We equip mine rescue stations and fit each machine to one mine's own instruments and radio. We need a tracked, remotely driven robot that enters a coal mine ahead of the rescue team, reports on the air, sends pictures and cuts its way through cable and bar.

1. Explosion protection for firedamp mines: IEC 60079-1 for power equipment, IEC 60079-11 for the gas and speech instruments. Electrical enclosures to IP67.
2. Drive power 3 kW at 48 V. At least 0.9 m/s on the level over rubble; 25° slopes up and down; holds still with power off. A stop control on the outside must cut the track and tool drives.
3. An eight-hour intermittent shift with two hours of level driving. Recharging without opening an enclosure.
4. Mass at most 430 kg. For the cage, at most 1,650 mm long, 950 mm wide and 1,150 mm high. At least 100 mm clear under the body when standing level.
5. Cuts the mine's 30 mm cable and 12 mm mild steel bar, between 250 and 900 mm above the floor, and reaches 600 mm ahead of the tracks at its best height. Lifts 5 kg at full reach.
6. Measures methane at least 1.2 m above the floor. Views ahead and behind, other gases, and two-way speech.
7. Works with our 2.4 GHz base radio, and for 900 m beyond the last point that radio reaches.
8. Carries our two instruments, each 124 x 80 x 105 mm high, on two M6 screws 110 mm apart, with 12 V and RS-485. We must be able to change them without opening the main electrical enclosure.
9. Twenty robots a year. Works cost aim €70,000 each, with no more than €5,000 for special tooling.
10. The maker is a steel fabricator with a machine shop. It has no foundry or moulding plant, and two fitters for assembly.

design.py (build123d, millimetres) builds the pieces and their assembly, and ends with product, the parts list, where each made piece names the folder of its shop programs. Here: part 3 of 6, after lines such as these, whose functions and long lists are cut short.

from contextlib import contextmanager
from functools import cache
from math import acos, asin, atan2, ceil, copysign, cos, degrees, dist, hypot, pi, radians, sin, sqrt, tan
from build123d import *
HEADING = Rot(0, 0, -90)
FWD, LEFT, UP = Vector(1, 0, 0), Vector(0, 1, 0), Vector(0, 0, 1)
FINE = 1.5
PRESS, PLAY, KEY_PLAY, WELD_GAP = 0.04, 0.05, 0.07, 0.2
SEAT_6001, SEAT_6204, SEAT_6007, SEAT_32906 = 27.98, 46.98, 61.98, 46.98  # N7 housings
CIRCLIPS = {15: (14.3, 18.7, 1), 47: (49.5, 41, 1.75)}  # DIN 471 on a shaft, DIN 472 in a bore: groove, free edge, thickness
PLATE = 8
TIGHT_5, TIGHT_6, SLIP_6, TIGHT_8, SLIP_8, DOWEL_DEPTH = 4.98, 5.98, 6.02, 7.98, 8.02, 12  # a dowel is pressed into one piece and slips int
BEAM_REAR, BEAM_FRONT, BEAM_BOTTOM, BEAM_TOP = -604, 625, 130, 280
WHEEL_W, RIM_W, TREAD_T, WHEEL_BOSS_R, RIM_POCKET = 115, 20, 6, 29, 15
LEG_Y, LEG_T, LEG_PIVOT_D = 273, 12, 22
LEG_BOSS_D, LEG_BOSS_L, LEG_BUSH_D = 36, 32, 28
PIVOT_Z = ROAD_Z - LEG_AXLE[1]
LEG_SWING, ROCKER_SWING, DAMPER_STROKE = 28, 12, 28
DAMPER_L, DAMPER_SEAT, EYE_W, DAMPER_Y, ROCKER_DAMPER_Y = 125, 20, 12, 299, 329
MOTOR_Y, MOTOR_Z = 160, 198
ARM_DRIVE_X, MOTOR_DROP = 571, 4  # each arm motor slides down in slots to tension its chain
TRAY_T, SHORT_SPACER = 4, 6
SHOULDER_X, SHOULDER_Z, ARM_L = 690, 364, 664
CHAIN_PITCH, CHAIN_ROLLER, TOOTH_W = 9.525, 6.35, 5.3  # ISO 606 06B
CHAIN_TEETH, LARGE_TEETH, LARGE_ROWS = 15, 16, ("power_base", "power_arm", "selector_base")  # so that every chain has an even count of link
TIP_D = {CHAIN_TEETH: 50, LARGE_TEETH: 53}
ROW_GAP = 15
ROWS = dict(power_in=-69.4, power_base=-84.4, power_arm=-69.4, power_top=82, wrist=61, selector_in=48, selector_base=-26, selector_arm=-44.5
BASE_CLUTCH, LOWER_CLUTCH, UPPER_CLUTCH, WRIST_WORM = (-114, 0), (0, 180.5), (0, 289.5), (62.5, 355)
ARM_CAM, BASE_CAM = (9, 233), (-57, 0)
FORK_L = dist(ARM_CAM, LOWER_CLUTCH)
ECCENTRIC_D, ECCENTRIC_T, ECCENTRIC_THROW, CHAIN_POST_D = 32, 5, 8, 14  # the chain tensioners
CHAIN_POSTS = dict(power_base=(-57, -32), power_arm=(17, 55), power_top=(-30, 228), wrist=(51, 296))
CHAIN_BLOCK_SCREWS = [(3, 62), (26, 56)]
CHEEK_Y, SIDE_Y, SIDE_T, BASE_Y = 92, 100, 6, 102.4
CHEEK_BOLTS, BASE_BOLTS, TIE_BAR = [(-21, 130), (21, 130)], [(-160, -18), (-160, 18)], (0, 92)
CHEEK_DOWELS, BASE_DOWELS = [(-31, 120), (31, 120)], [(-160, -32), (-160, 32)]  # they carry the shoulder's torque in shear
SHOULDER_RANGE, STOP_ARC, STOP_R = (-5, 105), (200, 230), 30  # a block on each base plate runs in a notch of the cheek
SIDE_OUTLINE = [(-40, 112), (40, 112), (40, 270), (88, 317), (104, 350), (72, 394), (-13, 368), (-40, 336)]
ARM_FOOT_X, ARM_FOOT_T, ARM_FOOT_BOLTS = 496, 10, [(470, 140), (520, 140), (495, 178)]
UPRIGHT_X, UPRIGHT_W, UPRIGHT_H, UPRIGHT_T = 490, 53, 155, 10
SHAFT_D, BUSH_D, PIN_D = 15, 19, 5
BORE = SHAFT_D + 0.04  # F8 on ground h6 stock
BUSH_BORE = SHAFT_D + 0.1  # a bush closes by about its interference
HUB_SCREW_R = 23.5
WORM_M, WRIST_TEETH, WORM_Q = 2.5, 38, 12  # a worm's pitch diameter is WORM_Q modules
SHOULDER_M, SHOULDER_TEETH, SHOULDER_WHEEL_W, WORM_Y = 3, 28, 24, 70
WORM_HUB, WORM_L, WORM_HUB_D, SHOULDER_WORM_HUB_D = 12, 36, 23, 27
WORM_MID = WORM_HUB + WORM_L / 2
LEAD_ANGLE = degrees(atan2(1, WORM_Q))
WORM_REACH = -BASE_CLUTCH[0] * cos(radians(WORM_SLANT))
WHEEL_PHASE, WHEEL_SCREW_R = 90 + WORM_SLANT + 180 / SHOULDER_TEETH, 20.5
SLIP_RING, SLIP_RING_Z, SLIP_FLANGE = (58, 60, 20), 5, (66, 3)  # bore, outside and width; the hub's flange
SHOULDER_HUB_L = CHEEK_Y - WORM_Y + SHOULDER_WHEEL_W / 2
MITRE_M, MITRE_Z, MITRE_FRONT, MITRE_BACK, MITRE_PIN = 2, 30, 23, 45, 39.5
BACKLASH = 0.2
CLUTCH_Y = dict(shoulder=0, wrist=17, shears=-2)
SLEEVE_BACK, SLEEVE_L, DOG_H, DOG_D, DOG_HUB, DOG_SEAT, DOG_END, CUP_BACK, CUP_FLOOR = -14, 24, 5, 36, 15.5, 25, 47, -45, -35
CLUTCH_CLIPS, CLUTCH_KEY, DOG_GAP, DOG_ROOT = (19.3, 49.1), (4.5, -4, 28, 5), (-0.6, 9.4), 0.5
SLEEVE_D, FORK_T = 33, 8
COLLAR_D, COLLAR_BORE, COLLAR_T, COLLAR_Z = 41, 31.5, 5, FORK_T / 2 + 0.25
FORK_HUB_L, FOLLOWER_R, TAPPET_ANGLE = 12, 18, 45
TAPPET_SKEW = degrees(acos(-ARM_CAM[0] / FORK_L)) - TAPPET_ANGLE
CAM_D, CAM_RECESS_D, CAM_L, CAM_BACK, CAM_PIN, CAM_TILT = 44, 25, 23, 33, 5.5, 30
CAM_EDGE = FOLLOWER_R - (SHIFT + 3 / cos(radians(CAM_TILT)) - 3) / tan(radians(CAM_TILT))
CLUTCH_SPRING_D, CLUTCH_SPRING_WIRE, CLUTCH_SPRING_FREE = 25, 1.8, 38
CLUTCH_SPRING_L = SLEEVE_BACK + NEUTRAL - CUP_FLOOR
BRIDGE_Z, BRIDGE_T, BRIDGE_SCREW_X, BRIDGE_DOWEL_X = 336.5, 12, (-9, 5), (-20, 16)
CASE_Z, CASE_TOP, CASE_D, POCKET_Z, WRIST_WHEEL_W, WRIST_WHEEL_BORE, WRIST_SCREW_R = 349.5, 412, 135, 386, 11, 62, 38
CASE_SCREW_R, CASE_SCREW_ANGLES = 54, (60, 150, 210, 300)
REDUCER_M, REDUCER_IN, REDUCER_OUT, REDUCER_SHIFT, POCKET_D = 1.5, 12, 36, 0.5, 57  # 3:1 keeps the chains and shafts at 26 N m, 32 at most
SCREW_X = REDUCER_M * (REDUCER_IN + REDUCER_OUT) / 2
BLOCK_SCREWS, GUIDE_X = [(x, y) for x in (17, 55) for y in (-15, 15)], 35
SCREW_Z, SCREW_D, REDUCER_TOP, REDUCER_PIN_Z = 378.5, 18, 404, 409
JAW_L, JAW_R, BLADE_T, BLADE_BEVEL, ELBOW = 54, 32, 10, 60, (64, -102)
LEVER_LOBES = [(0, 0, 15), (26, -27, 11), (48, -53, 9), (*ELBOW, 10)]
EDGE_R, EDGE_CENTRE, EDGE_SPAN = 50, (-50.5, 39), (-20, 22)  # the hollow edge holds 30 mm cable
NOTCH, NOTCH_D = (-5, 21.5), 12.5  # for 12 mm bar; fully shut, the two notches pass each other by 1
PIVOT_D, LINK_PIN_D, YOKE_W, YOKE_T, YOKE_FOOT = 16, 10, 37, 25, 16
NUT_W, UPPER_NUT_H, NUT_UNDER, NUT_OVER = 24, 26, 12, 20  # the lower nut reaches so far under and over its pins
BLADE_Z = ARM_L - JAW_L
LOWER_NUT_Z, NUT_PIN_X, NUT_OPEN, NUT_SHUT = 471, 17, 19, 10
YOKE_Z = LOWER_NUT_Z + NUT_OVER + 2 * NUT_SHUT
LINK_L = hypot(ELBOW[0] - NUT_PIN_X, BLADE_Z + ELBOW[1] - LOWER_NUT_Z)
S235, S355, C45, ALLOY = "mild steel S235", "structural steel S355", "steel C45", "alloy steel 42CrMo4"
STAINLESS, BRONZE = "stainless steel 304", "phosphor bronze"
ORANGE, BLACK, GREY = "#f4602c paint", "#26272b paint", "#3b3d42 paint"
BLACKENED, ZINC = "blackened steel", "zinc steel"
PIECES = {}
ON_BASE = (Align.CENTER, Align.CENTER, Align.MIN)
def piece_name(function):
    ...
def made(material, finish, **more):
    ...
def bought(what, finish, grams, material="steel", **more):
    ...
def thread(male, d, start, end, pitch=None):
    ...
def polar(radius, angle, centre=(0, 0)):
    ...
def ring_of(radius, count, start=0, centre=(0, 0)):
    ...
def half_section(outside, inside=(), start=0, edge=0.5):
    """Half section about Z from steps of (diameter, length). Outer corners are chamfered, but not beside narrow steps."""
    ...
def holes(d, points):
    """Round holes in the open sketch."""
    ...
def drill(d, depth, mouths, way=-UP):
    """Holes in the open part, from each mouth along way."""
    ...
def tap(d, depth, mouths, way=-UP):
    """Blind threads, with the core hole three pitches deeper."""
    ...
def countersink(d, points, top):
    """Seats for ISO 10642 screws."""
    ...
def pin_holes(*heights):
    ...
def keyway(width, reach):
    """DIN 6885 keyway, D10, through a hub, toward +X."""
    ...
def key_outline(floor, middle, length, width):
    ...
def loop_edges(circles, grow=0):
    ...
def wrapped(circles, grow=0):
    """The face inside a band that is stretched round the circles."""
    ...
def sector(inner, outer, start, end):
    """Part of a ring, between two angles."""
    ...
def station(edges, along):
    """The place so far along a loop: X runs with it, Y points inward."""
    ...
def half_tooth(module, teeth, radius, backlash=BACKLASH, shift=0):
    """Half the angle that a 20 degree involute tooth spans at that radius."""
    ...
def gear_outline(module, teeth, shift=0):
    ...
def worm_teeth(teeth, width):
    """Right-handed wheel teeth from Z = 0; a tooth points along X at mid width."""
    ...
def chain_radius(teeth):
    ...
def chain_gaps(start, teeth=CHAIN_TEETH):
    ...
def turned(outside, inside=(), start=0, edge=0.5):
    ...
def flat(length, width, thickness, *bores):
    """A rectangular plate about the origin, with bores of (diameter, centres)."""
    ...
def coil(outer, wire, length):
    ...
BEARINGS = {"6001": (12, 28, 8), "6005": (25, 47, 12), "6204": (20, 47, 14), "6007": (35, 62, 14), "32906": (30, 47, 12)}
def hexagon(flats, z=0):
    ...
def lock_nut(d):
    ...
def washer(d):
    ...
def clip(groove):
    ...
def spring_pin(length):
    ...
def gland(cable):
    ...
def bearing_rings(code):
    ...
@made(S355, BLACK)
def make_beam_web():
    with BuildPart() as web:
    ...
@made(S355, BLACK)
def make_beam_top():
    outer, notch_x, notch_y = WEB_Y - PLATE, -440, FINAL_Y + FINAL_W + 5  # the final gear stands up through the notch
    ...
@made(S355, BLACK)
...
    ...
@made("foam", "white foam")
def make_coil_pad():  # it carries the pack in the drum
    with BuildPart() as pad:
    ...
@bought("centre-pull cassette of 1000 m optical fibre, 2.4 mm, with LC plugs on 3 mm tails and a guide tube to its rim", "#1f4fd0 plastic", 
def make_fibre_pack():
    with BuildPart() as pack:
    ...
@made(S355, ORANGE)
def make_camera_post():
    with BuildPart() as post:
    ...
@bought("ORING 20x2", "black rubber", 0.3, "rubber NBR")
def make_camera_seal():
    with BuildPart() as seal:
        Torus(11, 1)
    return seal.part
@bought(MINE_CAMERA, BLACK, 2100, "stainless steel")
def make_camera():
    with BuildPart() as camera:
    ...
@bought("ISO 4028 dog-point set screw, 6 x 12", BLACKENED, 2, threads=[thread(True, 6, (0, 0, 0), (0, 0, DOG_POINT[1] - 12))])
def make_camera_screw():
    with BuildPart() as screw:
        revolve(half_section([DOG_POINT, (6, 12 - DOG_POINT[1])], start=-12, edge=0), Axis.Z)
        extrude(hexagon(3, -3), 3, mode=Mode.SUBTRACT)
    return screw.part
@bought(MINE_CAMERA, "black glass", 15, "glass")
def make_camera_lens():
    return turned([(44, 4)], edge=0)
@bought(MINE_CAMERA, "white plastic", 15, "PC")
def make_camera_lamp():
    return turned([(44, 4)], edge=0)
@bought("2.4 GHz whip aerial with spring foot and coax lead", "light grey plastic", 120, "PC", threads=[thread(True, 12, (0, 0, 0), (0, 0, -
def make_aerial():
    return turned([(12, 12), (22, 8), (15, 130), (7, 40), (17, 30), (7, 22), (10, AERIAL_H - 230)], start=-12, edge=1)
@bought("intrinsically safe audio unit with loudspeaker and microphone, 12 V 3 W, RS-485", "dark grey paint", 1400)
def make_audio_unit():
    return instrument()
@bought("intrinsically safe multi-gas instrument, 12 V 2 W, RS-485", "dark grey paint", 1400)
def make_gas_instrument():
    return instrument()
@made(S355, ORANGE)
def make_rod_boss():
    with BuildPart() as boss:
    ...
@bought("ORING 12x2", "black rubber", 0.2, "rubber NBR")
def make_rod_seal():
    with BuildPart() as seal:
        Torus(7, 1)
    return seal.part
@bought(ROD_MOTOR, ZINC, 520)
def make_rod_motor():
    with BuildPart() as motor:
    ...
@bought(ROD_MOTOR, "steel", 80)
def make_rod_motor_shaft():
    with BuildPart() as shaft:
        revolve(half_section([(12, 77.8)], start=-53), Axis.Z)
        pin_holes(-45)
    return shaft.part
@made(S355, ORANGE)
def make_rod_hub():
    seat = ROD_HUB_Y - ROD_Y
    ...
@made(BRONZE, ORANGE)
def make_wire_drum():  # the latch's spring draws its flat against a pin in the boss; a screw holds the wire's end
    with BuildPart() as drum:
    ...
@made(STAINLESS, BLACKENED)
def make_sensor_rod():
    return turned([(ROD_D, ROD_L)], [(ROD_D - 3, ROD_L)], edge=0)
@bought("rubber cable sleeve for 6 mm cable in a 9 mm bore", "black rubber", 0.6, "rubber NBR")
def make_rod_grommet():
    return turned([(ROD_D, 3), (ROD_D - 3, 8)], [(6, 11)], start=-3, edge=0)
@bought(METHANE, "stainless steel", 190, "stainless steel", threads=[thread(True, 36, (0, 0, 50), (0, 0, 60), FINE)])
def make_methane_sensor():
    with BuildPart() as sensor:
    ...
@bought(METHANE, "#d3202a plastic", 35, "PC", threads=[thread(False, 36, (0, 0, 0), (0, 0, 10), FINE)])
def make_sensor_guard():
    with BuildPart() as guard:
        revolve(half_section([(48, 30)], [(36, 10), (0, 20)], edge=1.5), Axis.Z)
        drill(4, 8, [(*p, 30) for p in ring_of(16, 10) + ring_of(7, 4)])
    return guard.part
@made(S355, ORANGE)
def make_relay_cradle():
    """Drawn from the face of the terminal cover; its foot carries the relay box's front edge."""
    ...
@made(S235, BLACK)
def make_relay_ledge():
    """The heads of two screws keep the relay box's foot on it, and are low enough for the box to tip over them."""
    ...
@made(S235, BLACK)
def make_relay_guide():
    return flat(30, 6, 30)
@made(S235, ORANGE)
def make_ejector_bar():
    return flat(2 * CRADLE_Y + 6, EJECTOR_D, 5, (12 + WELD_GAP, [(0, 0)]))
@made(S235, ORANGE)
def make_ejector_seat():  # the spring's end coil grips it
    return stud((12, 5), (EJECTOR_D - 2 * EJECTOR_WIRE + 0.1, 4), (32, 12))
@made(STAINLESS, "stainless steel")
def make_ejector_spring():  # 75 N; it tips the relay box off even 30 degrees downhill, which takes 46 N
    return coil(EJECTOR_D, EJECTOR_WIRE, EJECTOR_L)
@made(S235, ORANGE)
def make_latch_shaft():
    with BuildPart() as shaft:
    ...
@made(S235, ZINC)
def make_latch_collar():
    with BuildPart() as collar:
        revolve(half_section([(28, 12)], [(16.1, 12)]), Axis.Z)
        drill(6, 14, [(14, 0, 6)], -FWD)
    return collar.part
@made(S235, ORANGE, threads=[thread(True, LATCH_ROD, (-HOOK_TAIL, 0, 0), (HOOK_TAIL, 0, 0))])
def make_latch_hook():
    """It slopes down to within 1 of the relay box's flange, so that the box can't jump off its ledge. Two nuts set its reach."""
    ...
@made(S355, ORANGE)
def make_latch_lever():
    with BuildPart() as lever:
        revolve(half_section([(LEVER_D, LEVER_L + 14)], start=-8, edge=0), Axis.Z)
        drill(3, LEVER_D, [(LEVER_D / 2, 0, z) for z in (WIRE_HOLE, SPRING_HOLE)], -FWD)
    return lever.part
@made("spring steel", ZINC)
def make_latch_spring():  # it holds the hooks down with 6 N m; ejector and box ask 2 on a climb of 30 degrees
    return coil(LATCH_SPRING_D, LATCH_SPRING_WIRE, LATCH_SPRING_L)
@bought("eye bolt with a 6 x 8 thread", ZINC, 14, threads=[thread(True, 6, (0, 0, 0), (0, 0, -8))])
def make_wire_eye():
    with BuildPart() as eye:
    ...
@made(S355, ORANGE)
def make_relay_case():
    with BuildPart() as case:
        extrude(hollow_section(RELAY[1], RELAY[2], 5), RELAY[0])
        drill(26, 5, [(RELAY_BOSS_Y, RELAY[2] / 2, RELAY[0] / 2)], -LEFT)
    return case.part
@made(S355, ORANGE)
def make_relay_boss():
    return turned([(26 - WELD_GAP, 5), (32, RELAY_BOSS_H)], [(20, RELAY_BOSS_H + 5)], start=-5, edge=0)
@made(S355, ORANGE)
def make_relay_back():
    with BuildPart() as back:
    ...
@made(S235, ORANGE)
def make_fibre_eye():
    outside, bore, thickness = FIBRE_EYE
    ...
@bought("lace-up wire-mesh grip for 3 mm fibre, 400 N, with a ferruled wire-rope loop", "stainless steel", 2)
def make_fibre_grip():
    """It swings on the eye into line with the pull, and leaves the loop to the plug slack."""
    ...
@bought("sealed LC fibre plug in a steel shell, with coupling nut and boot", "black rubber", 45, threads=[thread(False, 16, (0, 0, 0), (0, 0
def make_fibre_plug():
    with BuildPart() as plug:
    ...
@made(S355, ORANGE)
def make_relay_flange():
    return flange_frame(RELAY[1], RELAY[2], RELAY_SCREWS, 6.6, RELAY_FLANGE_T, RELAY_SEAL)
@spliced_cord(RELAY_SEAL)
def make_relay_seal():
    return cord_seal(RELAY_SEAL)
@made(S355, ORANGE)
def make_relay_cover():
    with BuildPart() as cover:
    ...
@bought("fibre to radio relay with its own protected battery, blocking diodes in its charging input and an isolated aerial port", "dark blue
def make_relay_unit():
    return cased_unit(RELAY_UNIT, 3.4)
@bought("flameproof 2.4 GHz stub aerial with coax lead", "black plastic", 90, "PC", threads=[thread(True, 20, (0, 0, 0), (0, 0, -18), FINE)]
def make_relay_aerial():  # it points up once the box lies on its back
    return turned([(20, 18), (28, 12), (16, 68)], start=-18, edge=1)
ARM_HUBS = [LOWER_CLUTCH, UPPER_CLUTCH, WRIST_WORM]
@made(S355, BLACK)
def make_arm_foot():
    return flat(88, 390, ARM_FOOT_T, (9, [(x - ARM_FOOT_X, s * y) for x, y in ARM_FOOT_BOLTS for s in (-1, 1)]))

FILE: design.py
@made(S355, BLACK)
def make_arm_upright():
    with BuildPart() as upright:
        with BuildSketch():
            Rectangle(UPRIGHT_W, UPRIGHT_H, align=Align.MIN)
            for d, centres in ((10, BASE_BOLTS), (TIGHT_8, BASE_DOWELS)):
                holes(d, [(SHOULDER_X + x - UPRIGHT_X, SHOULDER_Z + z - BEAM_TOP - ARM_FOOT_T) for x, z in centres])
        extrude(amount=UPRIGHT_T)
    return upright.part


@made(S355, BLACK)
def make_arm_brace():
    return flat(2 * (BASE_Y - UPRIGHT_T), 60, PLATE)


@made(S355, BLACK)
def make_base_plate():
    with BuildPart() as plate:
        with BuildSketch():
            Circle(42)
            Rectangle(175, 84, align=(Align.MAX, Align.CENTER))
            holes(BUSH_D, [(0, 0), BASE_CAM, BASE_CLUTCH])
            holes(11, BASE_BOLTS)
            holes(SLIP_8, BASE_DOWELS)
        extrude(amount=PLATE)
    return plate.part


@made(S355, BLACK)
def make_shoulder_stop():
    with BuildPart() as stop:
        extrude(sector(STOP_R + 0.5, 41, *STOP_ARC), 10, dir=UP)
    return stop.part


@made(S235, BLACK)
def make_short_rib():
    return flat(4, 20, 156)


@made(S235, BLACK)
def make_long_rib():
    return flat(4, 20, 222)


@made(S355, BLACK)
def make_worm_frame():
    """X runs along the worm from the clutch shaft, Y toward the left base plate."""
    rear, front = WORM_REACH - WORM_MID - 2.2, WORM_REACH + WORM_L / 2 + 2.2
    with BuildPart() as frame:
        with BuildSketch() as outline:
            Polygon((rear - 18, -36), (front + 14, -36), (front + 14, 14), (front, 14), (front, -22), (rear, -22),
                    (rear, BASE_Y - WORM_Y), (rear - 18, BASE_Y - WORM_Y), align=None)
            fillet(outline.vertices().filter_by_position(Axis.Y, -37, -19), 2)
        extrude(amount=25)
        drill(BUSH_D, 200, [(0, 0, 12.5)], FWD)
    return frame.part


@made(S355, BLACK)
def make_arm_cheek():
    with BuildPart() as cheek:
        with BuildSketch():
            Circle(38)
            Rectangle(76, 148, align=(Align.CENTER, Align.MIN))
            holes(BUSH_D, [(0, 0)])
            holes(8, CHEEK_BOLTS + ring_of(WHEEL_SCREW_R, 6, WHEEL_PHASE))
            holes(9, [TIE_BAR])
            holes(TIGHT_6, CHEEK_DOWELS)
            add(sector(STOP_R, 45, STOP_ARC[0] + SHOULDER_RANGE[0], STOP_ARC[1] + SHOULDER_RANGE[1]), mode=Mode.SUBTRACT)
        extrude(amount=PLATE)
        countersink(5, CHAIN_BLOCK_SCREWS, PLATE)
    return cheek.part


@made(S355, BLACK)
def make_arm_side():
    with BuildPart() as side:
        with BuildSketch() as outline:
            Polygon(*SIDE_OUTLINE, align=None)
            fillet(outline.vertices().filter_by_position(Axis.X, 50, 200), 14)
            holes(36, ARM_HUBS)
            holes(4, [p for hub in ARM_HUBS for p in ring_of(HUB_SCREW_R, 3, 60, hub)])
            holes(BUSH_D, [ARM_CAM])
            holes(9, CHEEK_BOLTS)
            holes(SLIP_6, CHEEK_DOWELS + [(x, BRIDGE_Z + BRIDGE_T / 2) for x in BRIDGE_DOWEL_X])
            holes(6.6, [(x, BRIDGE_Z + BRIDGE_T / 2) for x in BRIDGE_SCREW_X])
        extrude(amount=SIDE_T)
    return side.part


@made(S355, BLACKENED)
def make_tie_bar():
    with BuildPart() as bar:
        revolve(half_section([(22, 2 * CHEEK_Y)]), Axis.Z)
        tap(8, 15, [(0, 0, 0)], UP)
        tap(8, 15, [(0, 0, 2 * CHEEK_Y)])
    return bar.part


@made(S355, BLACK)
def make_wrist_bridge():
    with BuildPart() as bridge:
        with BuildSketch():
            with Locations((-2, 0)):
                Rectangle(48, 2 * SIDE_Y)
            Circle(38)
            holes(30, [(0, 0)])
        extrude(amount=BRIDGE_T)
        drill(38.5, 4, [(0, 0, 0)], UP)
        for s in (-1, 1):
            tap(6, 13, [(x, s * SIDE_Y, BRIDGE_T / 2) for x in BRIDGE_SCREW_X], LEFT * -s)
            drill(TIGHT_6, DOWEL_DEPTH, [(x, s * SIDE_Y, BRIDGE_T / 2) for x in BRIDGE_DOWEL_X], LEFT * -s)
    return bridge.part


@made(C45, ZINC)
def make_bearing_hub():
    with BuildPart() as hub:
        revolve(half_section([(36 - PLAY, SIDE_T), (59, 6)], [(SEAT_6001, 9), (22, 3)]), Axis.Z)
        countersink(4, ring_of(HUB_SCREW_R, 3, 60), SIDE_T + 6)
    return hub.part


@made(BRONZE, "bronze")
def make_flanged_bush():
    return turned([(BUSH_D + PRESS, 8), (27, 2)], [(BUSH_BORE, 10)], start=-8, edge=0.3)


# ---------------------------------------------------------------- arm: shafts, chains and clutches

CLIP_W = 1.4
SPROCKET_PIN = 13 - TOOTH_W / 2
BUSHED_CLIP = BASE_Y + PLATE + 2.2
CAM_CLIP = SIDE_Y + SIDE_T + 2.2


def cross_shaft(half, clips=(), pins=(), journals=False, clutch=None):
    """Ground bar along Z, which is the robot's left; it runs in bushes, or on journals in 6001 bearings."""
    grooves = [(start, 12, CLIP_W) for start in clips]
    if clutch is not None:  # only shallow grooves lie between the bearings
        grooves += [(clutch + start, CIRCLIPS[SHAFT_D][0], CIRCLIPS[SHAFT_D][2] + 0.1) for start in CLUTCH_CLIPS]
    steps, z = [], -half
    for start, floor, width in sorted(grooves):
        steps += [(SHAFT_D, start - z), (floor, width)]
        z = start + width
    ends = [(12, 12)] * journals
    with BuildPart() as shaft:
        revolve(half_section(ends + steps + [(SHAFT_D, half - z)] + ends, start=-half - 12 * journals), Axis.Z)
        pin_holes(*pins)
        if clutch is not None:
            extrude(Pos(0, 0, clutch) * key_outline(*CLUTCH_KEY), 5, mode=Mode.SUBTRACT)
    return shaft.part


@made(ALLOY, "steel")
def make_base_clutch_shaft():
    return cross_shaft(BUSHED_CLIP + 4, (-BUSHED_CLIP - CLIP_W, BUSHED_CLIP), [ROWS["power_base"] - SPROCKET_PIN], clutch=CLUTCH_Y["shoulder"])


@made(C45, "steel")
def make_base_camshaft():
    return cross_shaft(BUSHED_CLIP + 4, (-BUSHED_CLIP - CLIP_W, BUSHED_CLIP), [ROWS["selector_base"] - SPROCKET_PIN, CLUTCH_Y["shoulder"] + CAM_BACK - CAM_PIN])


@made(ALLOY, "steel")
def make_shoulder_shaft():
    return cross_shaft(BUSHED_CLIP + 4, (-BUSHED_CLIP - CLIP_W, BUSHED_CLIP),
                       [ROWS["selector_arm"] - SPROCKET_PIN, ROWS["selector_base"] + SPROCKET_PIN, ROWS["selector_in"] - SPROCKET_PIN])


@made(ALLOY, "steel")
def make_lower_clutch_shaft():
    return cross_shaft(SIDE_Y + 1, (), [ROWS["power_arm"] - SPROCKET_PIN, ROWS["power_top"] + SPROCKET_PIN], True, CLUTCH_Y["wrist"])


@made(ALLOY, "steel")
def make_upper_clutch_shaft():
    return cross_shaft(SIDE_Y + 1, (), [ROWS["power_top"] + SPROCKET_PIN], True, CLUTCH_Y["shears"])


@made(C45, "steel")
def make_arm_camshaft():
    return cross_shaft(CAM_CLIP + 4, (-CAM_CLIP - CLIP_W, CAM_CLIP), [ROWS["selector_arm"] + SPROCKET_PIN, CLUTCH_Y["wrist"] + CAM_BACK - CAM_PIN])


@made(C45, "steel")
def make_wrist_worm_shaft():
    return cross_shaft(SIDE_Y + 1, (), [ROWS["wrist"] + SPROCKET_PIN, WORM_HUB / 2 - WORM_MID], True)


@made(C45, "steel")
def make_shoulder_worm_shaft():
    """Measured from the apex of its mitre gear."""
    with BuildPart() as shaft:
        revolve(half_section([(SHAFT_D, 131 - MITRE_FRONT)], start=MITRE_FRONT), Axis.Z)
        pin_holes(MITRE_PIN, WORM_REACH - WORM_MID + WORM_HUB / 2)
    return shaft.part


PINION_SPAN = (BRIDGE_Z + 49.7 - UPPER_CLUTCH[1], REDUCER_TOP + 1 - UPPER_CLUTCH[1])


@made(ALLOY, "steel")
def make_transfer_shaft():  # measured from the apex of its mitre gear; the reducer's pinion is cut on it
    start, stop = PINION_SPAN
    with BuildPart() as shaft:
        revolve(half_section([(SHAFT_D, stop - MITRE_FRONT)], start=MITRE_FRONT), Axis.Z)
        extrude(Pos(0, 0, start) * Rot(0, 0, 180 / REDUCER_IN) * gear_outline(REDUCER_M, REDUCER_IN, REDUCER_SHIFT), stop - start)
        pin_holes(MITRE_PIN)
    return shaft.part


def pinned_sprocket(teeth, *behind):
    """Its teeth lie about Z = 0, and its hub toward +Z; behind: steps on the other side."""
    steps = [*behind, (TIP_D[teeth], TOOTH_W), (32, 20 - TOOTH_W)]
    length = sum(step[1] for step in steps)
    with BuildPart() as sprocket:
        revolve(half_section(steps, [(BORE, length)], start=20 - length - TOOTH_W / 2), Axis.Z)
        extrude(chain_gaps(-TOOTH_W / 2, teeth), TOOTH_W, mode=Mode.SUBTRACT)
        pin_holes(SPROCKET_PIN)
    return sprocket.part


@made(C45, BLACKENED)
def make_chain_sprocket():
    return pinned_sprocket(CHAIN_TEETH)


@made(C45, BLACKENED)
def make_large_sprocket():
    return pinned_sprocket(LARGE_TEETH)


@made(C45, BLACKENED)
def make_twin_sprocket():
    """Its pin stands beside the shaft's bush, where the shaft is hardly bent."""
    with BuildPart() as sprocket:
        add(pinned_sprocket(LARGE_TEETH, (TIP_D[CHAIN_TEETH], TOOTH_W), (32, ROW_GAP - TOOTH_W)))
        extrude(chain_gaps(-ROW_GAP - TOOTH_W / 2), TOOTH_W, mode=Mode.SUBTRACT)
    return sprocket.part

@made(C45, BLACKENED)
def make_loose_sprocket():
    row, end, length = (TIP_D[LARGE_TEETH], TOOTH_W), (32, TOOTH_W / 2), ROW_GAP + 2 * TOOTH_W
    with BuildPart() as sprocket:
        revolve(half_section([end, row, (32, ROW_GAP - TOOTH_W), row, end], [(BUSH_D, length)], start=-length / 2), Axis.Z)
        extrude(chain_gaps(-ROW_GAP, LARGE_TEETH), 2 * ROW_GAP, mode=Mode.SUBTRACT)
    return sprocket.part


@bought("friction torque limiter with a 06B sprocket of 15 teeth, 2 to 10 N m, set to 3.6, bored 15 and cross drilled", BLACKENED, 190)
def make_slip_sprocket():  # it slips at 60 N m on the wrist
    return pinned_sprocket(CHAIN_TEETH, (30, 5), (34, 3), (36, 4))


@made(C45, "steel")
def make_motor_sprocket():
    with BuildPart() as sprocket:
        revolve(half_section([(50, TOOTH_W), (34, 8), (66, 28)], [(20.02, 36 + TOOTH_W)], start=-TOOTH_W / 2), Axis.Z)
        extrude(chain_gaps(-TOOTH_W / 2), TOOTH_W, mode=Mode.SUBTRACT)
        keyway(6, 12.8)
        drill(6, 33, [(-33, 0, 24)], FWD)
    return sprocket.part


@made(C45, BLACKENED)
def make_chain_eccentric():  # turned on its post until the chain is just taut, then clamped by its bolt; the rollers roll over its rim
    with BuildPart() as disc:
        with BuildSketch():
            with Locations((ECCENTRIC_THROW, 0)):
                Circle(ECCENTRIC_D / 2)
            holes(8.4, [(0, 0)])
            holes(5, [(2 * ECCENTRIC_THROW, 0)])  # for a pin spanner
        extrude(amount=ECCENTRIC_T)
    return disc.part


def chain_post(plate_y, row):
    """It reaches from that plate to an eccentric in that row, which lies on Z = 0."""
    with BuildPart() as post:
        Cylinder(CHAIN_POST_D / 2, plate_y - abs(ROWS[row]) - ECCENTRIC_T / 2, align=ON_BASE)
        tap(8, 14, [(0, 0, 0)], UP)
    return post.part


@made(S355, BLACK)
def make_short_chain_post():
    return chain_post(SIDE_Y, "power_top")


@made(S355, BLACKENED)
def make_chain_block():
    """Screwed to the inside of the right cheek, it carries a spacer and an eccentric on Z = 0."""
    height = CHEEK_Y + ROWS["power_arm"] - ECCENTRIC_T / 2 - SHORT_SPACER
    with BuildPart() as block:
        with Locations((Vector(CHAIN_BLOCK_SCREWS[0]) + Vector(CHAIN_BLOCK_SCREWS[1])) / 2):
            Box(40, 25, height, align=ON_BASE)
        drill(8, height, [CHAIN_POSTS["power_arm"]], UP)
        tap(5, 10, [(*p, height) for p in CHAIN_BLOCK_SCREWS])
    return block.part


@made(S355, BLACK)
def make_long_chain_post():
    return chain_post(SIDE_Y, "wrist")


ARM_DRIVE = (ARM_DRIVE_X - SHOULDER_X, MOTOR_Z - SHOULDER_Z)
CHAINS = dict(power_in=(ARM_DRIVE, BASE_CLUTCH), power_base=(BASE_CLUTCH, (0, 0)), power_arm=((0, 0), LOWER_CLUTCH),
              power_top=(LOWER_CLUTCH, UPPER_CLUTCH), wrist=(LOWER_CLUTCH, WRIST_WORM),
              selector_in=(ARM_DRIVE, (0, 0)), selector_base=(BASE_CAM, (0, 0)), selector_arm=((0, 0), ARM_CAM))


def bearing_to(a, b):
    return degrees(atan2(b[1] - a[1], b[0] - a[0]))


def teeth_of(row):
    return LARGE_TEETH if row in LARGE_ROWS else CHAIN_TEETH


def free_links(row):
    """The links of both runs. New, they are 0.3 to 1.2 longer than the centres ask."""
    return ceil(2 * dist(*CHAINS[row]) / CHAIN_PITCH)


def tensioner(row):
    """In the chain's own frame: the post, and the circle that the rollers follow over the eccentric once it leaves 0.1 of slack."""
    (a, b), radius = CHAINS[row], chain_radius(teeth_of(row))
    span, (x, y) = dist(a, b), polar(dist(a, CHAIN_POSTS[row]), bearing_to(a, b) - bearing_to(a, CHAIN_POSTS[row]))
    push = sqrt(2 * (free_links(row) * CHAIN_PITCH - 2 * span - 0.1) * x * (span - x) / span)
    outward, over = copysign(1, radius - abs(y)), (ECCENTRIC_D + CHAIN_ROLLER) / 2
    centre = copysign(radius + outward * (push - over), y)
    return (x, y), (x + sqrt(ECCENTRIC_THROW ** 2 - (centre - y) ** 2), centre, outward * over)


def chain(row):
    """A closed chain round two like sprockets, at the origin and along X: two rows of plates, and rollers in the free runs."""
    span, radius = dist(*CHAINS[row]), chain_radius(teeth_of(row))
    wheels = [(0, 0, radius), (span, 0, radius)]
    if row in CHAIN_POSTS:
        _, eccentric = tensioner(row)
        wheels.insert(2 if eccentric[1] > 0 else 1, eccentric)
    edges = loop_edges(wheels)
    length, count = sum(e.length for e in edges), free_links(row) + teeth_of(row)
    pins = [station(edges, length * k / count).position for k in range(count)]
    with BuildPart() as loop:
        with BuildSketch(Plane.XY.offset(2.9), Plane.XY.offset(-5.4)):
            add(wrapped(wheels, 3))
            add(wrapped(wheels, -3), mode=Mode.SUBTRACT)
            with Locations(*pins):
                Circle(4.1)
        extrude(amount=2.5)
        with Locations(*[p for p in pins if min(p.length, (p - FWD * span).length) > radius + 5.6]):
            Cylinder(CHAIN_ROLLER / 2, 5.8)
    return loop.part


def roller_chain(row):
    links = free_links(row) + teeth_of(row)
    return bought(f"roller chain ISO 606 06B-1, {links} links with straight connecting link", BLACKENED, 4 * links)


@roller_chain("power_in")
def make_power_in_chain():
    return chain("power_in")


@roller_chain("power_base")
def make_power_base_chain():
    return chain("power_base")


@roller_chain("power_arm")
def make_power_arm_chain():
    return chain("power_arm")


@roller_chain("power_top")
def make_power_top_chain():
    return chain("power_top")


@roller_chain("wrist")
def make_wrist_chain():
    return chain("wrist")


@roller_chain("selector_in")
def make_selector_in_chain():
    return chain("selector_in")


@roller_chain("selector_base")
def make_selector_base_chain():
    return chain("selector_base")


@roller_chain("selector_arm")
def make_selector_arm_chain():
    return chain("selector_arm")


def dog_gaps(floor):
    """Three straight cuts leave three dogs, with rounded roots."""
    with BuildPart(mode=Mode.PRIVATE) as gap:
        with Locations((0, DOG_GAP[0], floor)):
            Box(DOG_D + 10, DOG_GAP[1] - DOG_GAP[0], DOG_H, align=(Align.CENTER, Align.MIN, Align.MIN))
        fillet(gap.edges().filter_by(Axis.X).group_by(Axis.Z)[0], DOG_ROOT)
    return [gap.part.rotate(Axis.Z, a) for a in (0, 120, 240)]


@made(ALLOY, "steel")
def make_clutch_sleeve():
    dogs = SLEEVE_BACK + SLEEVE_L + DOG_H - COLLAR_Z - COLLAR_T
    with BuildPart() as sleeve:
        revolve(half_section([(COLLAR_D, -SLEEVE_BACK - FORK_T / 2), (SLEEVE_D, COLLAR_Z + FORK_T / 2), (COLLAR_BORE + 1.5 * PRESS, COLLAR_T),
                              (30, dogs)], [(BORE + 0.02, SLEEVE_L), (24, DOG_H)], start=SLEEVE_BACK, edge=0.3), Axis.Z)
        add(dog_gaps(SLEEVE_BACK + SLEEVE_L), mode=Mode.SUBTRACT)
        keyway(5, 9.9)
    return sleeve.part


@made(ALLOY, "steel")
def make_fork_collar():
    """It closes the fork's groove."""
    return turned([(COLLAR_D, COLLAR_T)], [(COLLAR_BORE, COLLAR_T)])


@made(ALLOY, "steel")
def make_dog_hub():
    """Its dogs point along Z, from the seat's end at Z = 0."""
    length = DOG_END - DOG_HUB
    with BuildPart() as hub:
        revolve(half_section([(28 + 2 * PRESS, DOG_END - DOG_SEAT), (DOG_D, DOG_SEAT - DOG_HUB)],
                             [(BUSH_D, length - DOG_H), (24, DOG_H)], edge=0.3), Axis.Z)
        add(dog_gaps(length - DOG_H), mode=Mode.SUBTRACT)
    return hub.part


@made(BRONZE, "bronze")
def make_hub_bush():
    length = DOG_END - DOG_HUB - DOG_H
    return turned([(BUSH_D + PRESS / 2, length), (27, 2)], [(BUSH_BORE, length + 2)], start=-length, edge=0.3)  # the wheel's fit adds to this one


@made(C45, BLACKENED)
def make_spring_drum():
    floor = CUP_FLOOR - CUP_BACK
    with BuildPart() as drum:
        revolve(half_section([(54, floor + 7)], [(BORE, floor), (38, 7)]), Axis.Z)
        drill(6, 27, [(27, 0, floor / 2)], -FWD)
    return drum.part


@made("spring steel", "steel")
def make_clutch_spring():
    return coil(CLUTCH_SPRING_D, CLUTCH_SPRING_WIRE, CLUTCH_SPRING_L)


@made(C45, BLACKENED)
def make_drum_sprocket():
    length = DOG_END - DOG_SEAT - 0.35
    with BuildPart() as drum:
        revolve(half_section([(54, 11), (35, length - 11 - TOOTH_W), (50, TOOTH_W)], [(28, length)]), Axis.Z)
        extrude(chain_gaps(length - TOOTH_W), TOOTH_W, mode=Mode.SUBTRACT)
        drill(6, 27, [(27, 0, 5.5)], -FWD)
    return drum.part


TAPPET = polar(FOLLOWER_R, -TAPPET_SKEW)


@made(BRONZE, "bronze")
def make_shift_fork():
    with BuildPart() as fork:
        with BuildSketch():
            add(wrapped([(0, 0, 14), (*TAPPET, 7), (FORK_L, 0, 23)]))
            add(wrapped([(FORK_L + x, 0, SLEEVE_D / 2 + 0.2) for x in (0, 30)]), mode=Mode.SUBTRACT)
            with Locations((FORK_L + 33, 0)):
                Rectangle(40, 50, mode=Mode.SUBTRACT)
            holes(BUSH_D, [(0, 0)])
            holes(6, [TAPPET])
        extrude(amount=FORK_T)
    return fork.part


@made(BRONZE, "bronze")
def make_fork_hub():
    """It keeps the fork square on the camshaft."""
    return turned([(BUSH_D + PRESS, FORK_T), (23, FORK_HUB_L)], [(BUSH_BORE, FORK_T + FORK_HUB_L)], edge=0.3)


def tappet(length):
    """The ball's centre is the origin."""
    with BuildPart() as screw:
        with Locations((0, 0, 3 - length)):
            Cylinder(3, length - 3, align=ON_BASE)
        Sphere(3)
        extrude(hexagon(3, 3 - length), 3, mode=Mode.SUBTRACT)
    return screw.part


@bought("ball-ended thrust screw, 6 x 25", BLACKENED, 5, threads=[thread(True, 6, (0, 0, -22), (0, 0, 0))])
def make_short_tappet():
    return tappet(25)


@bought("ball-ended thrust screw, 6 x 40", BLACKENED, 8, threads=[thread(True, 6, (0, 0, -37), (0, 0, 0))])
def make_long_tappet():
    return tappet(40)


@made(ALLOY, BLACKENED)
def make_selector_cam():
    """A cup for the fork's hub. Its flat rim holds the clutches out; the slope toward +X lets one in."""
    with BuildPart() as cam:
        revolve(half_section([(CAM_D, CAM_L)], [(BORE, CAM_L - FORK_HUB_L), (CAM_RECESS_D, FORK_HUB_L)], edge=0), Axis.Z)
        split(bisect_by=Plane(Pos(CAM_EDGE, 0, CAM_L) * Rot(0, CAM_TILT, 0)), keep=Keep.BOTTOM)
        pin_holes(CAM_PIN)
    return cam.part


def mitre_gear(bore, cross):
    """The cone's apex is the origin, the hub lies toward +Z, and a tooth points along X."""
    pitch, lean = MITRE_M * MITRE_Z / 2, sqrt(0.5)
    virtual, toe = MITRE_Z / lean, 0.72

    def corner(rise, side):
        radius = pitch / lean + rise
        out, across = polar(radius, side * half_tooth(MITRE_M, virtual, radius))
        return Vector(out * lean, across, 2 * pitch - out * lean)

    rises = (-3, -1.2, 0, 1, 2)
    heel = [corner(r, -1) for r in rises] + [corner(r, 1) for r in rises[::-1]]
    tooth = Solid.make_loft([Wire.make_polygon([p * f for p in heel]) for f in (toe + 0.01, 0.998)], ruled=True)
    root = (pitch - 2.5 * lean, pitch + 2.5 * lean)
    with BuildPart() as gear:
        with BuildSketch(Plane.XZ):
            Polygon((bore / 2, MITRE_FRONT), (MITRE_FRONT * root[0] / root[1], MITRE_FRONT), root, (26, 34), (20, 34), (20, MITRE_BACK),
                    (bore / 2, MITRE_BACK), align=None)
        revolve(axis=Axis.Z)
        with PolarLocations(0, MITRE_Z):
            add(tooth)
        drill(*cross, [(20, 0, MITRE_PIN)], -FWD)
    return gear.part


@bought("stock steel mitre bevel gear, module 2, 30 teeth, bored 15 and cross drilled", BLACKENED, 260)
def make_mitre_pinion():
    return mitre_gear(BORE, (PIN_D, 40))


@bought("stock steel mitre bevel gear, module 2, 30 teeth, bored 28 H7 and tapped", BLACKENED, 190,
        threads=[thread(False, 6, (20, 0, MITRE_PIN), (14, 0, MITRE_PIN))])
def make_mitre_wheel():
    return mitre_gear(28, (6, 20))


def worm_of(module, hub):
    """One start, right-handed; a crest points along X at the middle of the thread. It runs in open-gear grease."""
    lead, flank, pitch = pi * module, tan(radians(20)), module * WORM_Q / 2
    root, over = pitch - 1.25 * module, pitch + module + 0.3
    half = {r: lead / 4 + BACKLASH / 2 + (r - pitch) * flank for r in (root, over)}
    section = Face(Wire.make_polygon([(root, 0, -half[root]), (over, 0, -half[over]), (over, 0, half[over]), (root, 0, half[root])]))
    groove = Solid.sweep(section, Edge.make_helix(lead, lead, pitch), is_frenet=True)
    with BuildPart() as worm:
        revolve(half_section([(hub, WORM_HUB), (2 * (pitch + module), WORM_L)], [(BORE, WORM_HUB + WORM_L)], edge=0).rotate(Axis.Z, 90), Axis.Z)
        for k in range(7):
            add(Pos(0, 0, WORM_MID + (k - 3.5) * lead) * groove, mode=Mode.SUBTRACT)
        pin_holes(WORM_HUB / 2)
    return worm.part


@made(ALLOY, "steel")
def make_worm():
    return worm_of(WORM_M, WORM_HUB_D)


@made(ALLOY, "steel")
def make_shoulder_worm():
    return worm_of(SHOULDER_M, SHOULDER_WORM_HUB_D)


@bought("stock throated worm wheel in aluminium bronze, module 3, 28 teeth, q 12, bored 60 H7", "bronze", 640, "bronze")
def make_shoulder_wheel():
    """By DIN 3996, 200 N m gives 520 MPa on the flanks and 40 MPa of shear at the roots, and 280 N m gives 615 and 56; this bronze bears 660 and 128."""
    pitch, middle, hob = SHOULDER_M * SHOULDER_TEETH / 2, SHOULDER_WHEEL_W / 2, 24
    tip, root = pitch + SHOULDER_M, pitch - 1.25 * SHOULDER_M
    flank = [polar(r, 180 / SHOULDER_TEETH - half_tooth(SHOULDER_M, SHOULDER_TEETH, r, 0.5)) for r in (pitch - 0.8 * SHOULDER_M, pitch, tip)]
    with BuildPart() as gap:
        with BuildSketch():
            with BuildLine():
                Polyline((root, 0), (root, flank[0][1]), flank[0])
                ThreePointArc(*flank)
                Polyline(flank[2], (tip + 3, flank[2][1]), (tip + 3, 0))
                mirror(about=Plane.XZ)
            make_face()
        revolve(axis=Axis((pitch + hob, 0, 0), LEFT))
    with BuildPart() as wheel:
        with BuildSketch(Plane.XZ):
            Rectangle(tip + 0.3, SHOULDER_WHEEL_W, align=Align.MIN)
            Rectangle(35, SHOULDER_HUB_L - 0.1, align=Align.MIN)
            holes(2 * (hob - SHOULDER_M) + 0.6, [(pitch + hob, middle)])
        revolve(axis=Axis.Z)
        for k in range(SHOULDER_TEETH):
            add(Rot(0, 0, 360 * (k + 0.5) / SHOULDER_TEETH) * Pos(0, 0, middle) * Rot(-LEAD_ANGLE, 0, 0) * gap.part, mode=Mode.SUBTRACT)
        for d, depth in ((SLIP_RING[0] + PLAY, SHOULDER_HUB_L), (SLIP_RING[1], SLIP_RING_Z + SLIP_RING[2] + 0.5), (SLIP_FLANGE[0] + 0.5, SLIP_FLANGE[1])):
            drill(d, depth, [(0, 0, 0)], UP)
    return wheel.part


@made(C45, BLACKENED)
def make_shoulder_hub():  # bolted to the cheek; the worm wheel is caught between the two
    with BuildPart() as hub:
        revolve(half_section([SLIP_FLANGE, (SLIP_RING[1] - PLAY, SLIP_RING_Z - SLIP_FLANGE[1]), (SLIP_RING[0], SHOULDER_HUB_L - SLIP_RING_Z)],
                             [(BUSH_D, SHOULDER_HUB_L)]), Axis.Z)
        drill(8.5, SHOULDER_HUB_L, ring_of(WHEEL_SCREW_R, 6), UP)
        drill(14, SHOULDER_WHEEL_W / 2, ring_of(WHEEL_SCREW_R, 6), UP)
    return hub.part


@bought("overload tolerance ring 58 x 60 x 20, slipping at 300 to 400 N m", "steel", 14, "spring steel")
def make_tolerance_ring():
    """The shoulder gives way at 470 to 620 N on the jaws; the cutter head bears 1400."""
    bore, outside, width = SLIP_RING
    return turned([(outside + PRESS, width)], [(bore - PRESS, width)], edge=0)


# ---------------------------------------------------------------- arm: wrist and shears

@made(BRONZE, "bronze")
def make_wrist_wheel():
    with BuildPart() as wheel:
        add(worm_teeth(WRIST_TEETH, WRIST_WHEEL_W))
        Hole(WRIST_WHEEL_BORE / 2)
        countersink(4, ring_of(WRIST_SCREW_R, 6), WRIST_WHEEL_W)
    return wheel.part


@made(ALLOY, "steel")
def make_wrist_spigot():  # for two tapered roller bearings back to back, which bear 490 N m
    return turned([(38, 4), (30.02, BRIDGE_T - 4), (30, 25), (27.8, 3), (30, 7.5)], [(BUSH_D, 47.5)], edge=0.3)


@made(C45, "steel")
def make_wrist_spacer():
    return turned([(35, 2)], [(30.1, 2)], edge=0)


@bought("KM6 bearing lock nut, 30 x 1.5", "steel", 43, threads=[thread(False, 30, (0, 0, 0), (0, 0, 7), FINE)])
def make_wrist_nut():
    with BuildPart() as nut:
        revolve(half_section([(35, 1), (45, 6)], [(30, 7)], edge=0), Axis.Z)
        with PolarLocations(22.5, 4):
            Box(4, 5, 20, mode=Mode.SUBTRACT)
    return nut.part


CASE_SCREWS = [polar(CASE_SCREW_R, a) for a in CASE_SCREW_ANGLES]


@made(C45, ZINC)
def make_wrist_case():
    top, floor = CASE_TOP - CASE_Z, POCKET_Z - CASE_Z
    with BuildPart() as case:
        revolve(half_section([(WRIST_WHEEL_BORE - PLAY, WRIST_WHEEL_W), (86, 9.5), (98, 14), (CASE_D, 28)], [(SEAT_32906, 13), (42, 2), (SEAT_32906, top - 15)]), Axis.Z)
        drill(POCKET_D, top - floor, [(SCREW_X, 0, top)])
        drill(BUSH_D, 10, [(SCREW_X, 0, floor)])
        tap(6, 12, [(*p, top) for p in CASE_SCREWS])
        tap(4, 10, [(*p, WRIST_WHEEL_W) for p in ring_of(WRIST_SCREW_R, 6, 180 / WRIST_TEETH)], UP)
    return case.part


@made(S355, ZINC)
def make_wrist_cover():
    with BuildPart() as cover:
        with BuildSketch():
            Circle(CASE_D / 2)
            holes(30, [(SCREW_X, 0)])
            holes(6.6, CASE_SCREWS)
            holes(5, BLOCK_SCREWS)
        extrude(amount=6)
    return cover.part


GEAR_START, GEAR_HUB_D = POCKET_Z + 2.1, 26


@made(ALLOY, "steel")
def make_reducer_gear():
    with BuildPart() as gear:
        extrude(gear_outline(REDUCER_M, REDUCER_OUT, -REDUCER_SHIFT), REDUCER_TOP - GEAR_START)
        Cylinder(GEAR_HUB_D / 2, REDUCER_PIN_Z + 6.8 - GEAR_START, align=ON_BASE)
        Hole(BORE / 2)
        pin_holes(REDUCER_PIN_Z - GEAR_START)
    return gear.part


@made(S355, ZINC)
def make_screw_block():
    with BuildPart() as block:
        with BuildSketch():
            with Locations((33, 0)):
                RectangleRounded(102, 46, 4)
            holes(BUSH_D, [(SCREW_X, 0)])
            holes(10 - 0.02, [(SCREW_X + GUIDE_X, 0)])
        extrude(amount=20)
        countersink(5, BLOCK_SCREWS, 20)
    return block.part


@bought("ISO 8734 hardened dowel pin 10 x 80", BLACKENED, 49)
def make_guide_post():
    return turned([(10, 80)])


RIGHT_THREAD, LEFT_THREAD = (62, 123), (135, 192)


@made(ALLOY, "steel", threads=[thread(True, SCREW_D, (0, 0, start), (0, 0, stop), FINE) for start, stop in (RIGHT_THREAD, LEFT_THREAD)])
def make_twin_screw():
    """M18 x 1.5, greased: right-handed below, left-handed above. The lower nut goes on over the journal.

    The shoulder's peak torque, taken at the jaws, bends the neck with 190 MPa and the journal with 290; tempered to 34 HRC, it yields at 900.
    """
    with BuildPart() as screw:
        revolve(half_section([(SHAFT_D, RIGHT_THREAD[0]), (SCREW_D, RIGHT_THREAD[1] - RIGHT_THREAD[0]),
                              (15.6, LEFT_THREAD[0] - RIGHT_THREAD[1]), (SCREW_D, LEFT_THREAD[1] - LEFT_THREAD[0])]), Axis.Z)
        pin_holes(REDUCER_PIN_Z - SCREW_Z)
    return screw.part


@made(BRONZE, "bronze", threads=[thread(False, SCREW_D, (0, 0, -NUT_UNDER), (0, 0, NUT_OVER), FINE)])
def make_lower_nut():
    height = NUT_UNDER + NUT_OVER
    with BuildPart() as nut:
        with Locations((9.5, 0, -NUT_UNDER)):
            Box(71, NUT_W, height, align=ON_BASE)
        drill(SCREW_D, height, [(0, 0, NUT_OVER)])
        drill(10.1, height, [(GUIDE_X, 0, NUT_OVER)])
        drill(LINK_PIN_D, NUT_W, [(s * NUT_PIN_X, NUT_W / 2, 0) for s in (-1, 1)], -LEFT)
    return nut.part


@made(BRONZE, "bronze", threads=[thread(False, SCREW_D, (0, 0, 0), (0, 0, UPPER_NUT_H), FINE)])
def make_upper_nut():
    """It lies in the yoke's window, which keeps it from turning."""
    return flat(NUT_W, NUT_W, UPPER_NUT_H, (SCREW_D, [(0, 0)]))


@made(S355, ZINC)
def make_blade_yoke():
    """X lies across the blades, Y along the screw."""
    pivot = BLADE_Z - YOKE_Z
    with BuildPart() as yoke:
        with BuildSketch():
            Rectangle(YOKE_W, pivot + 14, align=(Align.CENTER, Align.MIN))
            with Locations((0, YOKE_FOOT)):
                Rectangle(2 * BLADE_T + 0.4, pivot, align=(Align.CENTER, Align.MIN), mode=Mode.SUBTRACT)
                Rectangle(NUT_W + 0.2, UPPER_NUT_H + 0.2, align=(Align.CENTER, Align.MIN), mode=Mode.SUBTRACT)
        extrude(amount=YOKE_T)
        drill(SCREW_D + 0.5, YOKE_FOOT, [(0, 0, YOKE_T / 2)], LEFT)
        drill(PIVOT_D, YOKE_W, [(YOKE_W / 2, pivot, YOKE_T / 2)], -FWD)
    return yoke.part


@made("tool steel O1", "steel")
def make_blade():
    """Jaw and lever lie on the same side of the pivot, so spreading the levers shuts the jaws. Z = 0 is the shearing face.

    Each blade opens 20 degrees, to a mouth of 32, and shuts 5 degrees further than it stands, which closes the notch too.
    At first bite, 40 kN on a 12 mm bar takes 20 kN between the nuts, and 49 N m at the screw (friction 0.1; 68 N m at 0.15).
    """
    lean = BLADE_T / tan(radians(BLADE_BEVEL))
    with BuildPart() as blade:
        with BuildSketch():
            with Locations((0, JAW_L - JAW_R)):
                Circle(JAW_R)
            with Locations((-3, 0)):
                Rectangle(JAW_L, 3 * JAW_L, align=(Align.MAX, Align.CENTER), mode=Mode.SUBTRACT)
            holes(2 * EDGE_R, [EDGE_CENTRE])
            holes(NOTCH_D, [NOTCH])
            for ends in zip(LEVER_LOBES, LEVER_LOBES[1:]):
                add(wrapped(ends))
            holes(PIVOT_D, [(0, 0)])
            holes(LINK_PIN_D, [ELBOW])
        extrude(amount=BLADE_T)
        with BuildSketch(Plane(Pos(EDGE_CENTRE) * Rot(0, 0, EDGE_SPAN[0]) * Rot(90, 0, 0))):
            Polygon((EDGE_R - lean, -BLADE_T), (EDGE_R + lean, BLADE_T), (EDGE_R - lean, BLADE_T), align=None)
        revolve(axis=Axis(EDGE_CENTRE, UP), revolution_arc=EDGE_SPAN[1] - EDGE_SPAN[0], mode=Mode.SUBTRACT)
    return blade.part


@made(ALLOY, "steel")
def make_blade_pivot():
    """Its shoulder stops short, so that the lock nut draws the yoke in and sets the gap between the blades."""
    return turned([(24, 4), (PIVOT_D - PLAY, YOKE_W - 0.8), (9.4, 3), (12, 16)], start=-4)


@made(S355, BLACKENED)
def make_toggle_link():
    with BuildPart() as link:
        with BuildSketch():
            add(wrapped([(0, 0, 9), (LINK_L, 0, 9)]))
            holes(LINK_PIN_D, [(0, 0), (LINK_L, 0)])
        extrude(amount=4)
    return link.part


@made(ALLOY, "steel")
def make_link_pin():
    return turned([(LINK_PIN_D - PLAY, 2), (7, 1), (LINK_PIN_D - PLAY, NUT_W + 4.4), (LINK_PIN_D + PRESS, 4.2), (14, 2.5)], start=-NUT_W - 11.6, edge=0.3)


@made(S235, ZINC)
def make_elbow_spacer():
    return turned([(18, NUT_W / 2)], [(LINK_PIN_D + 0.2, NUT_W / 2)])


# ---------------------------------------------------------------- where each copy goes, in the order of assembly

PLACES, BODIES, JOINS, JOINTS, STEPS = {}, {"chassis": []}, [], [], [[]]
COUPLES, LOOPS, FOLLOWERS, SPRINGS, STOPS, DRIVES, MOTORS, GLANDS = [], [], [], [], [], [], {}, {}
ENDS = (-1, 1)


def world(v):
    return [round(c, 4) for c in (HEADING * Pos(Vector(v))).position]


def at(point, z=UP, x=None):
    return Location(Plane(Vector(point), x_dir=x or (LEFT if abs(z.X) > 0.99 else FWD), z_dir=z))


def aim(angle):
    """A direction in the side view, from forward toward up."""
    return Vector(cos(radians(angle)), 0, sin(radians(angle)))


def axis_of(place, way=UP):
    return (place * Pos(way)).position - place.position


def flipped(place, x=0, y=0, z=0):
    return place * Pos(x, y, z) * Rot(180, 0, 0)


def radial(place, radius, z):
    return place * Pos(radius, 0, z) * Rot(0, 90, 0)


def across(centre, y, side, angle=0):
    """A place on a cross axis, facing outward on that side."""
    return at((centre[0], side * y, centre[1]), LEFT * side, aim(angle))


def upright(centre, y, thickness, side, angle=0):
    """A plate that is drawn in the side view, with its inner face at y."""
    return at((centre[0], y + thickness if side > 0 else -y, centre[1]), -LEFT, aim(angle))


def copy(piece, place, body="chassis", **joins):
    piece = piece if isinstance(piece, str) else piece_name(piece)
    PLACES.setdefault(piece, []).append(HEADING * place)
    name = f"{piece}-{len(PLACES[piece])}"
    BODIES.setdefault(body, []).append(name)
    for how, others in joins.items():
        JOINS.extend([name, other, how] for other in ([others] if isinstance(others, str) else others))
    return name

def step(names, way):
    """way: the side that it comes from (times its travel, if that is unusual), a list of straight moves from its place outward, or how it is made up in place."""
    if isinstance(way, str):
        how = {"in_place": way}
    elif isinstance(way, list):
        how = {"path": [world(v) for v in way]}
    else:
        usual = 300 if names[0].startswith("@") else 160 if "folder" in PIECES[names[0].rpartition("-")[0]] else 50
        how = {"from": world(way.normalized()), "travel": way.length if way.length > 2 else usual}
    STEPS[-1].append({"put": names, **(how if any("put" in s for s in STEPS[-1]) else {})})


def put(piece, place, body="chassis", way=None, **joins):
    name = copy(piece, place, body, **joins)
    step([name], axis_of(place) if way is None else way)
    return name


def put_all(piece, places, body="chassis", way=None, **joins):
    names = [copy(piece, place, body, **joins) for place in places]
    step(names, axis_of(places[0]) if way is None else way)
    return names


def screws(piece, place, points, z, body="chassis", under=False, way=None):
    return put_all(piece, [flipped(place, *p, z) if under else place * Pos(*p, z) for p in points], body, way)


@contextmanager
def bench(name, way):
    """What is put together aside, and then fitted as one."""
    STEPS.append([])
    yield
    steps = STEPS.pop()
    STEPS[-1].append({"group": name, "steps": steps})
    step(["@" + name], way)


def joint(name, on, place, kind="hinge", axis=None, moves=None, **more):
    JOINTS.append(dict(name=name, type=kind, on=on, moves=moves or name, at=world(place.position), axis=world(axis or axis_of(place)), **more))
    return moves or name


def couple(follows, drive, between, **more):
    COUPLES.append(dict(follows=follows, drive=drive, between=between, **more))


def fit_bearing(code, place, inner, outer, way=None):
    """inner, outer: the body and the seat of each ring. A seat that comes later is joined then."""
    rings = [copy(ring, place, body, press=seat) for ring, (body, seat) in zip(bearing_rings(code), (inner, outer))]
    step(rings, way or axis_of(place))
    return rings[0]


def fit_pinned(piece, place, pin_z, pin_l, shaft, body, way):
    name = put(piece, place, body, way)
    put(spring_pin(pin_l), radial(place, 0, pin_z), body, press=[name, shaft])
    return name


def fit_clip(groove, place, body):
    return put(clip(groove), place, body, axis_of(place, -FWD))


def fit_gland(name, cable_d, place):
    GLANDS[name] = (put(gland(cable_d), place), place)


def fit_wheel(name, piece, place, on, axle, dish=0, inner="6204"):
    body, seat = joint(name, on, place, axis=LEFT), WHEEL_W - 20 - dish
    with bench(name, axis_of(place)):
        wheel = put(piece, place, body)
        fit_bearing(inner, place, (on, axle), (body, wheel), -axis_of(place))
        put(make_idler_spacer if dish else make_wheel_spacer, place * Pos(0, 0, BEARINGS[inner][2]), on)
        fit_bearing("6204", place * Pos(0, 0, seat), (on, axle), (body, wheel))
    put(make_wheel_cap, place * Pos(0, 0, seat + 14), on)
    put(lock_nut(12), place * Pos(0, 0, seat + 20), on)


def fit_damper(leg, coil_spring, post, eye, y, side, way=None):
    a, b = (across(p, y + 0.2 + EYE_W / 2, side).position for p in (post, eye))
    along = (b - a).normalized()
    fixed, moving = at(a, along, LEFT.cross(along)), at(b, -along, LEFT.cross(along))
    case = joint(f"{leg} damper", "chassis", fixed, axis=LEFT)
    spare = round(DAMPER_L - (b - a).length)
    rod = joint(f"{leg} piston", case, fixed, "slide", -along, range=[-spare, DAMPER_STROKE - spare])
    with bench(case, way or LEFT * side):
        ends = [copy(make_damper_body, fixed, case), copy(make_damper_rod, moving, rod)]
        step(ends, along)
        spring = put(coil_spring, fixed * Pos(0, 0, DAMPER_SEAT), way=-along)
        put(make_preload_ring, fixed * Pos(0, 0, DAMPER_SEAT - RING_T), case, -along)
    for centre, body in ((post, "chassis"), (eye, leg)):
        put(washer(8), across(centre, y + EYE_W + 0.4, side), body)
        put(lock_nut(8), across(centre, y + EYE_W + 2, side), body)
    LOOPS.append(dict(between=[rod, leg], at=world(b), axis=world(LEFT)))
    SPRINGS.append({"copy": spring, "from": [case, world(a + along * DAMPER_SEAT)], "to": [rod, world(b - along * DAMPER_SEAT)]})
    return ends


def fit_leg(name, plate, stud_piece, x, axles, eye, swing, side):
    pivot, out = (x, PIVOT_Z), LEFT * side
    body = joint(name, "chassis", across(pivot, LEG_Y, side), axis=LEFT, range=[0, swing])
    with bench(name, out):
        leg = put(plate, upright(pivot, LEG_Y, LEG_T, side), body)
        axles = put_all(make_wheel_axle, [across((x + u, PIVOT_Z + w), LEG_Y + LEG_T, side) for u, w in axles], body, weld=leg)
        put(stud_piece, across((x + eye[0], PIVOT_Z + eye[1]), LEG_Y + LEG_T, side), body, weld=leg)
        boss = put(make_leg_boss, across(pivot, LEG_Y, side), body, weld=leg)
        put(make_leg_bush, flipped(across(pivot, LEG_Y, side)), body, press=boss)
        put(make_leg_bush, across(pivot, LEG_Y + LEG_BOSS_L, side), body, press=boss)
    put(make_leg_washer, across(pivot, LEG_Y + 34.4, side))
    put(lock_nut(12), across(pivot, LEG_Y + 37.4, side))
    return leg, axles
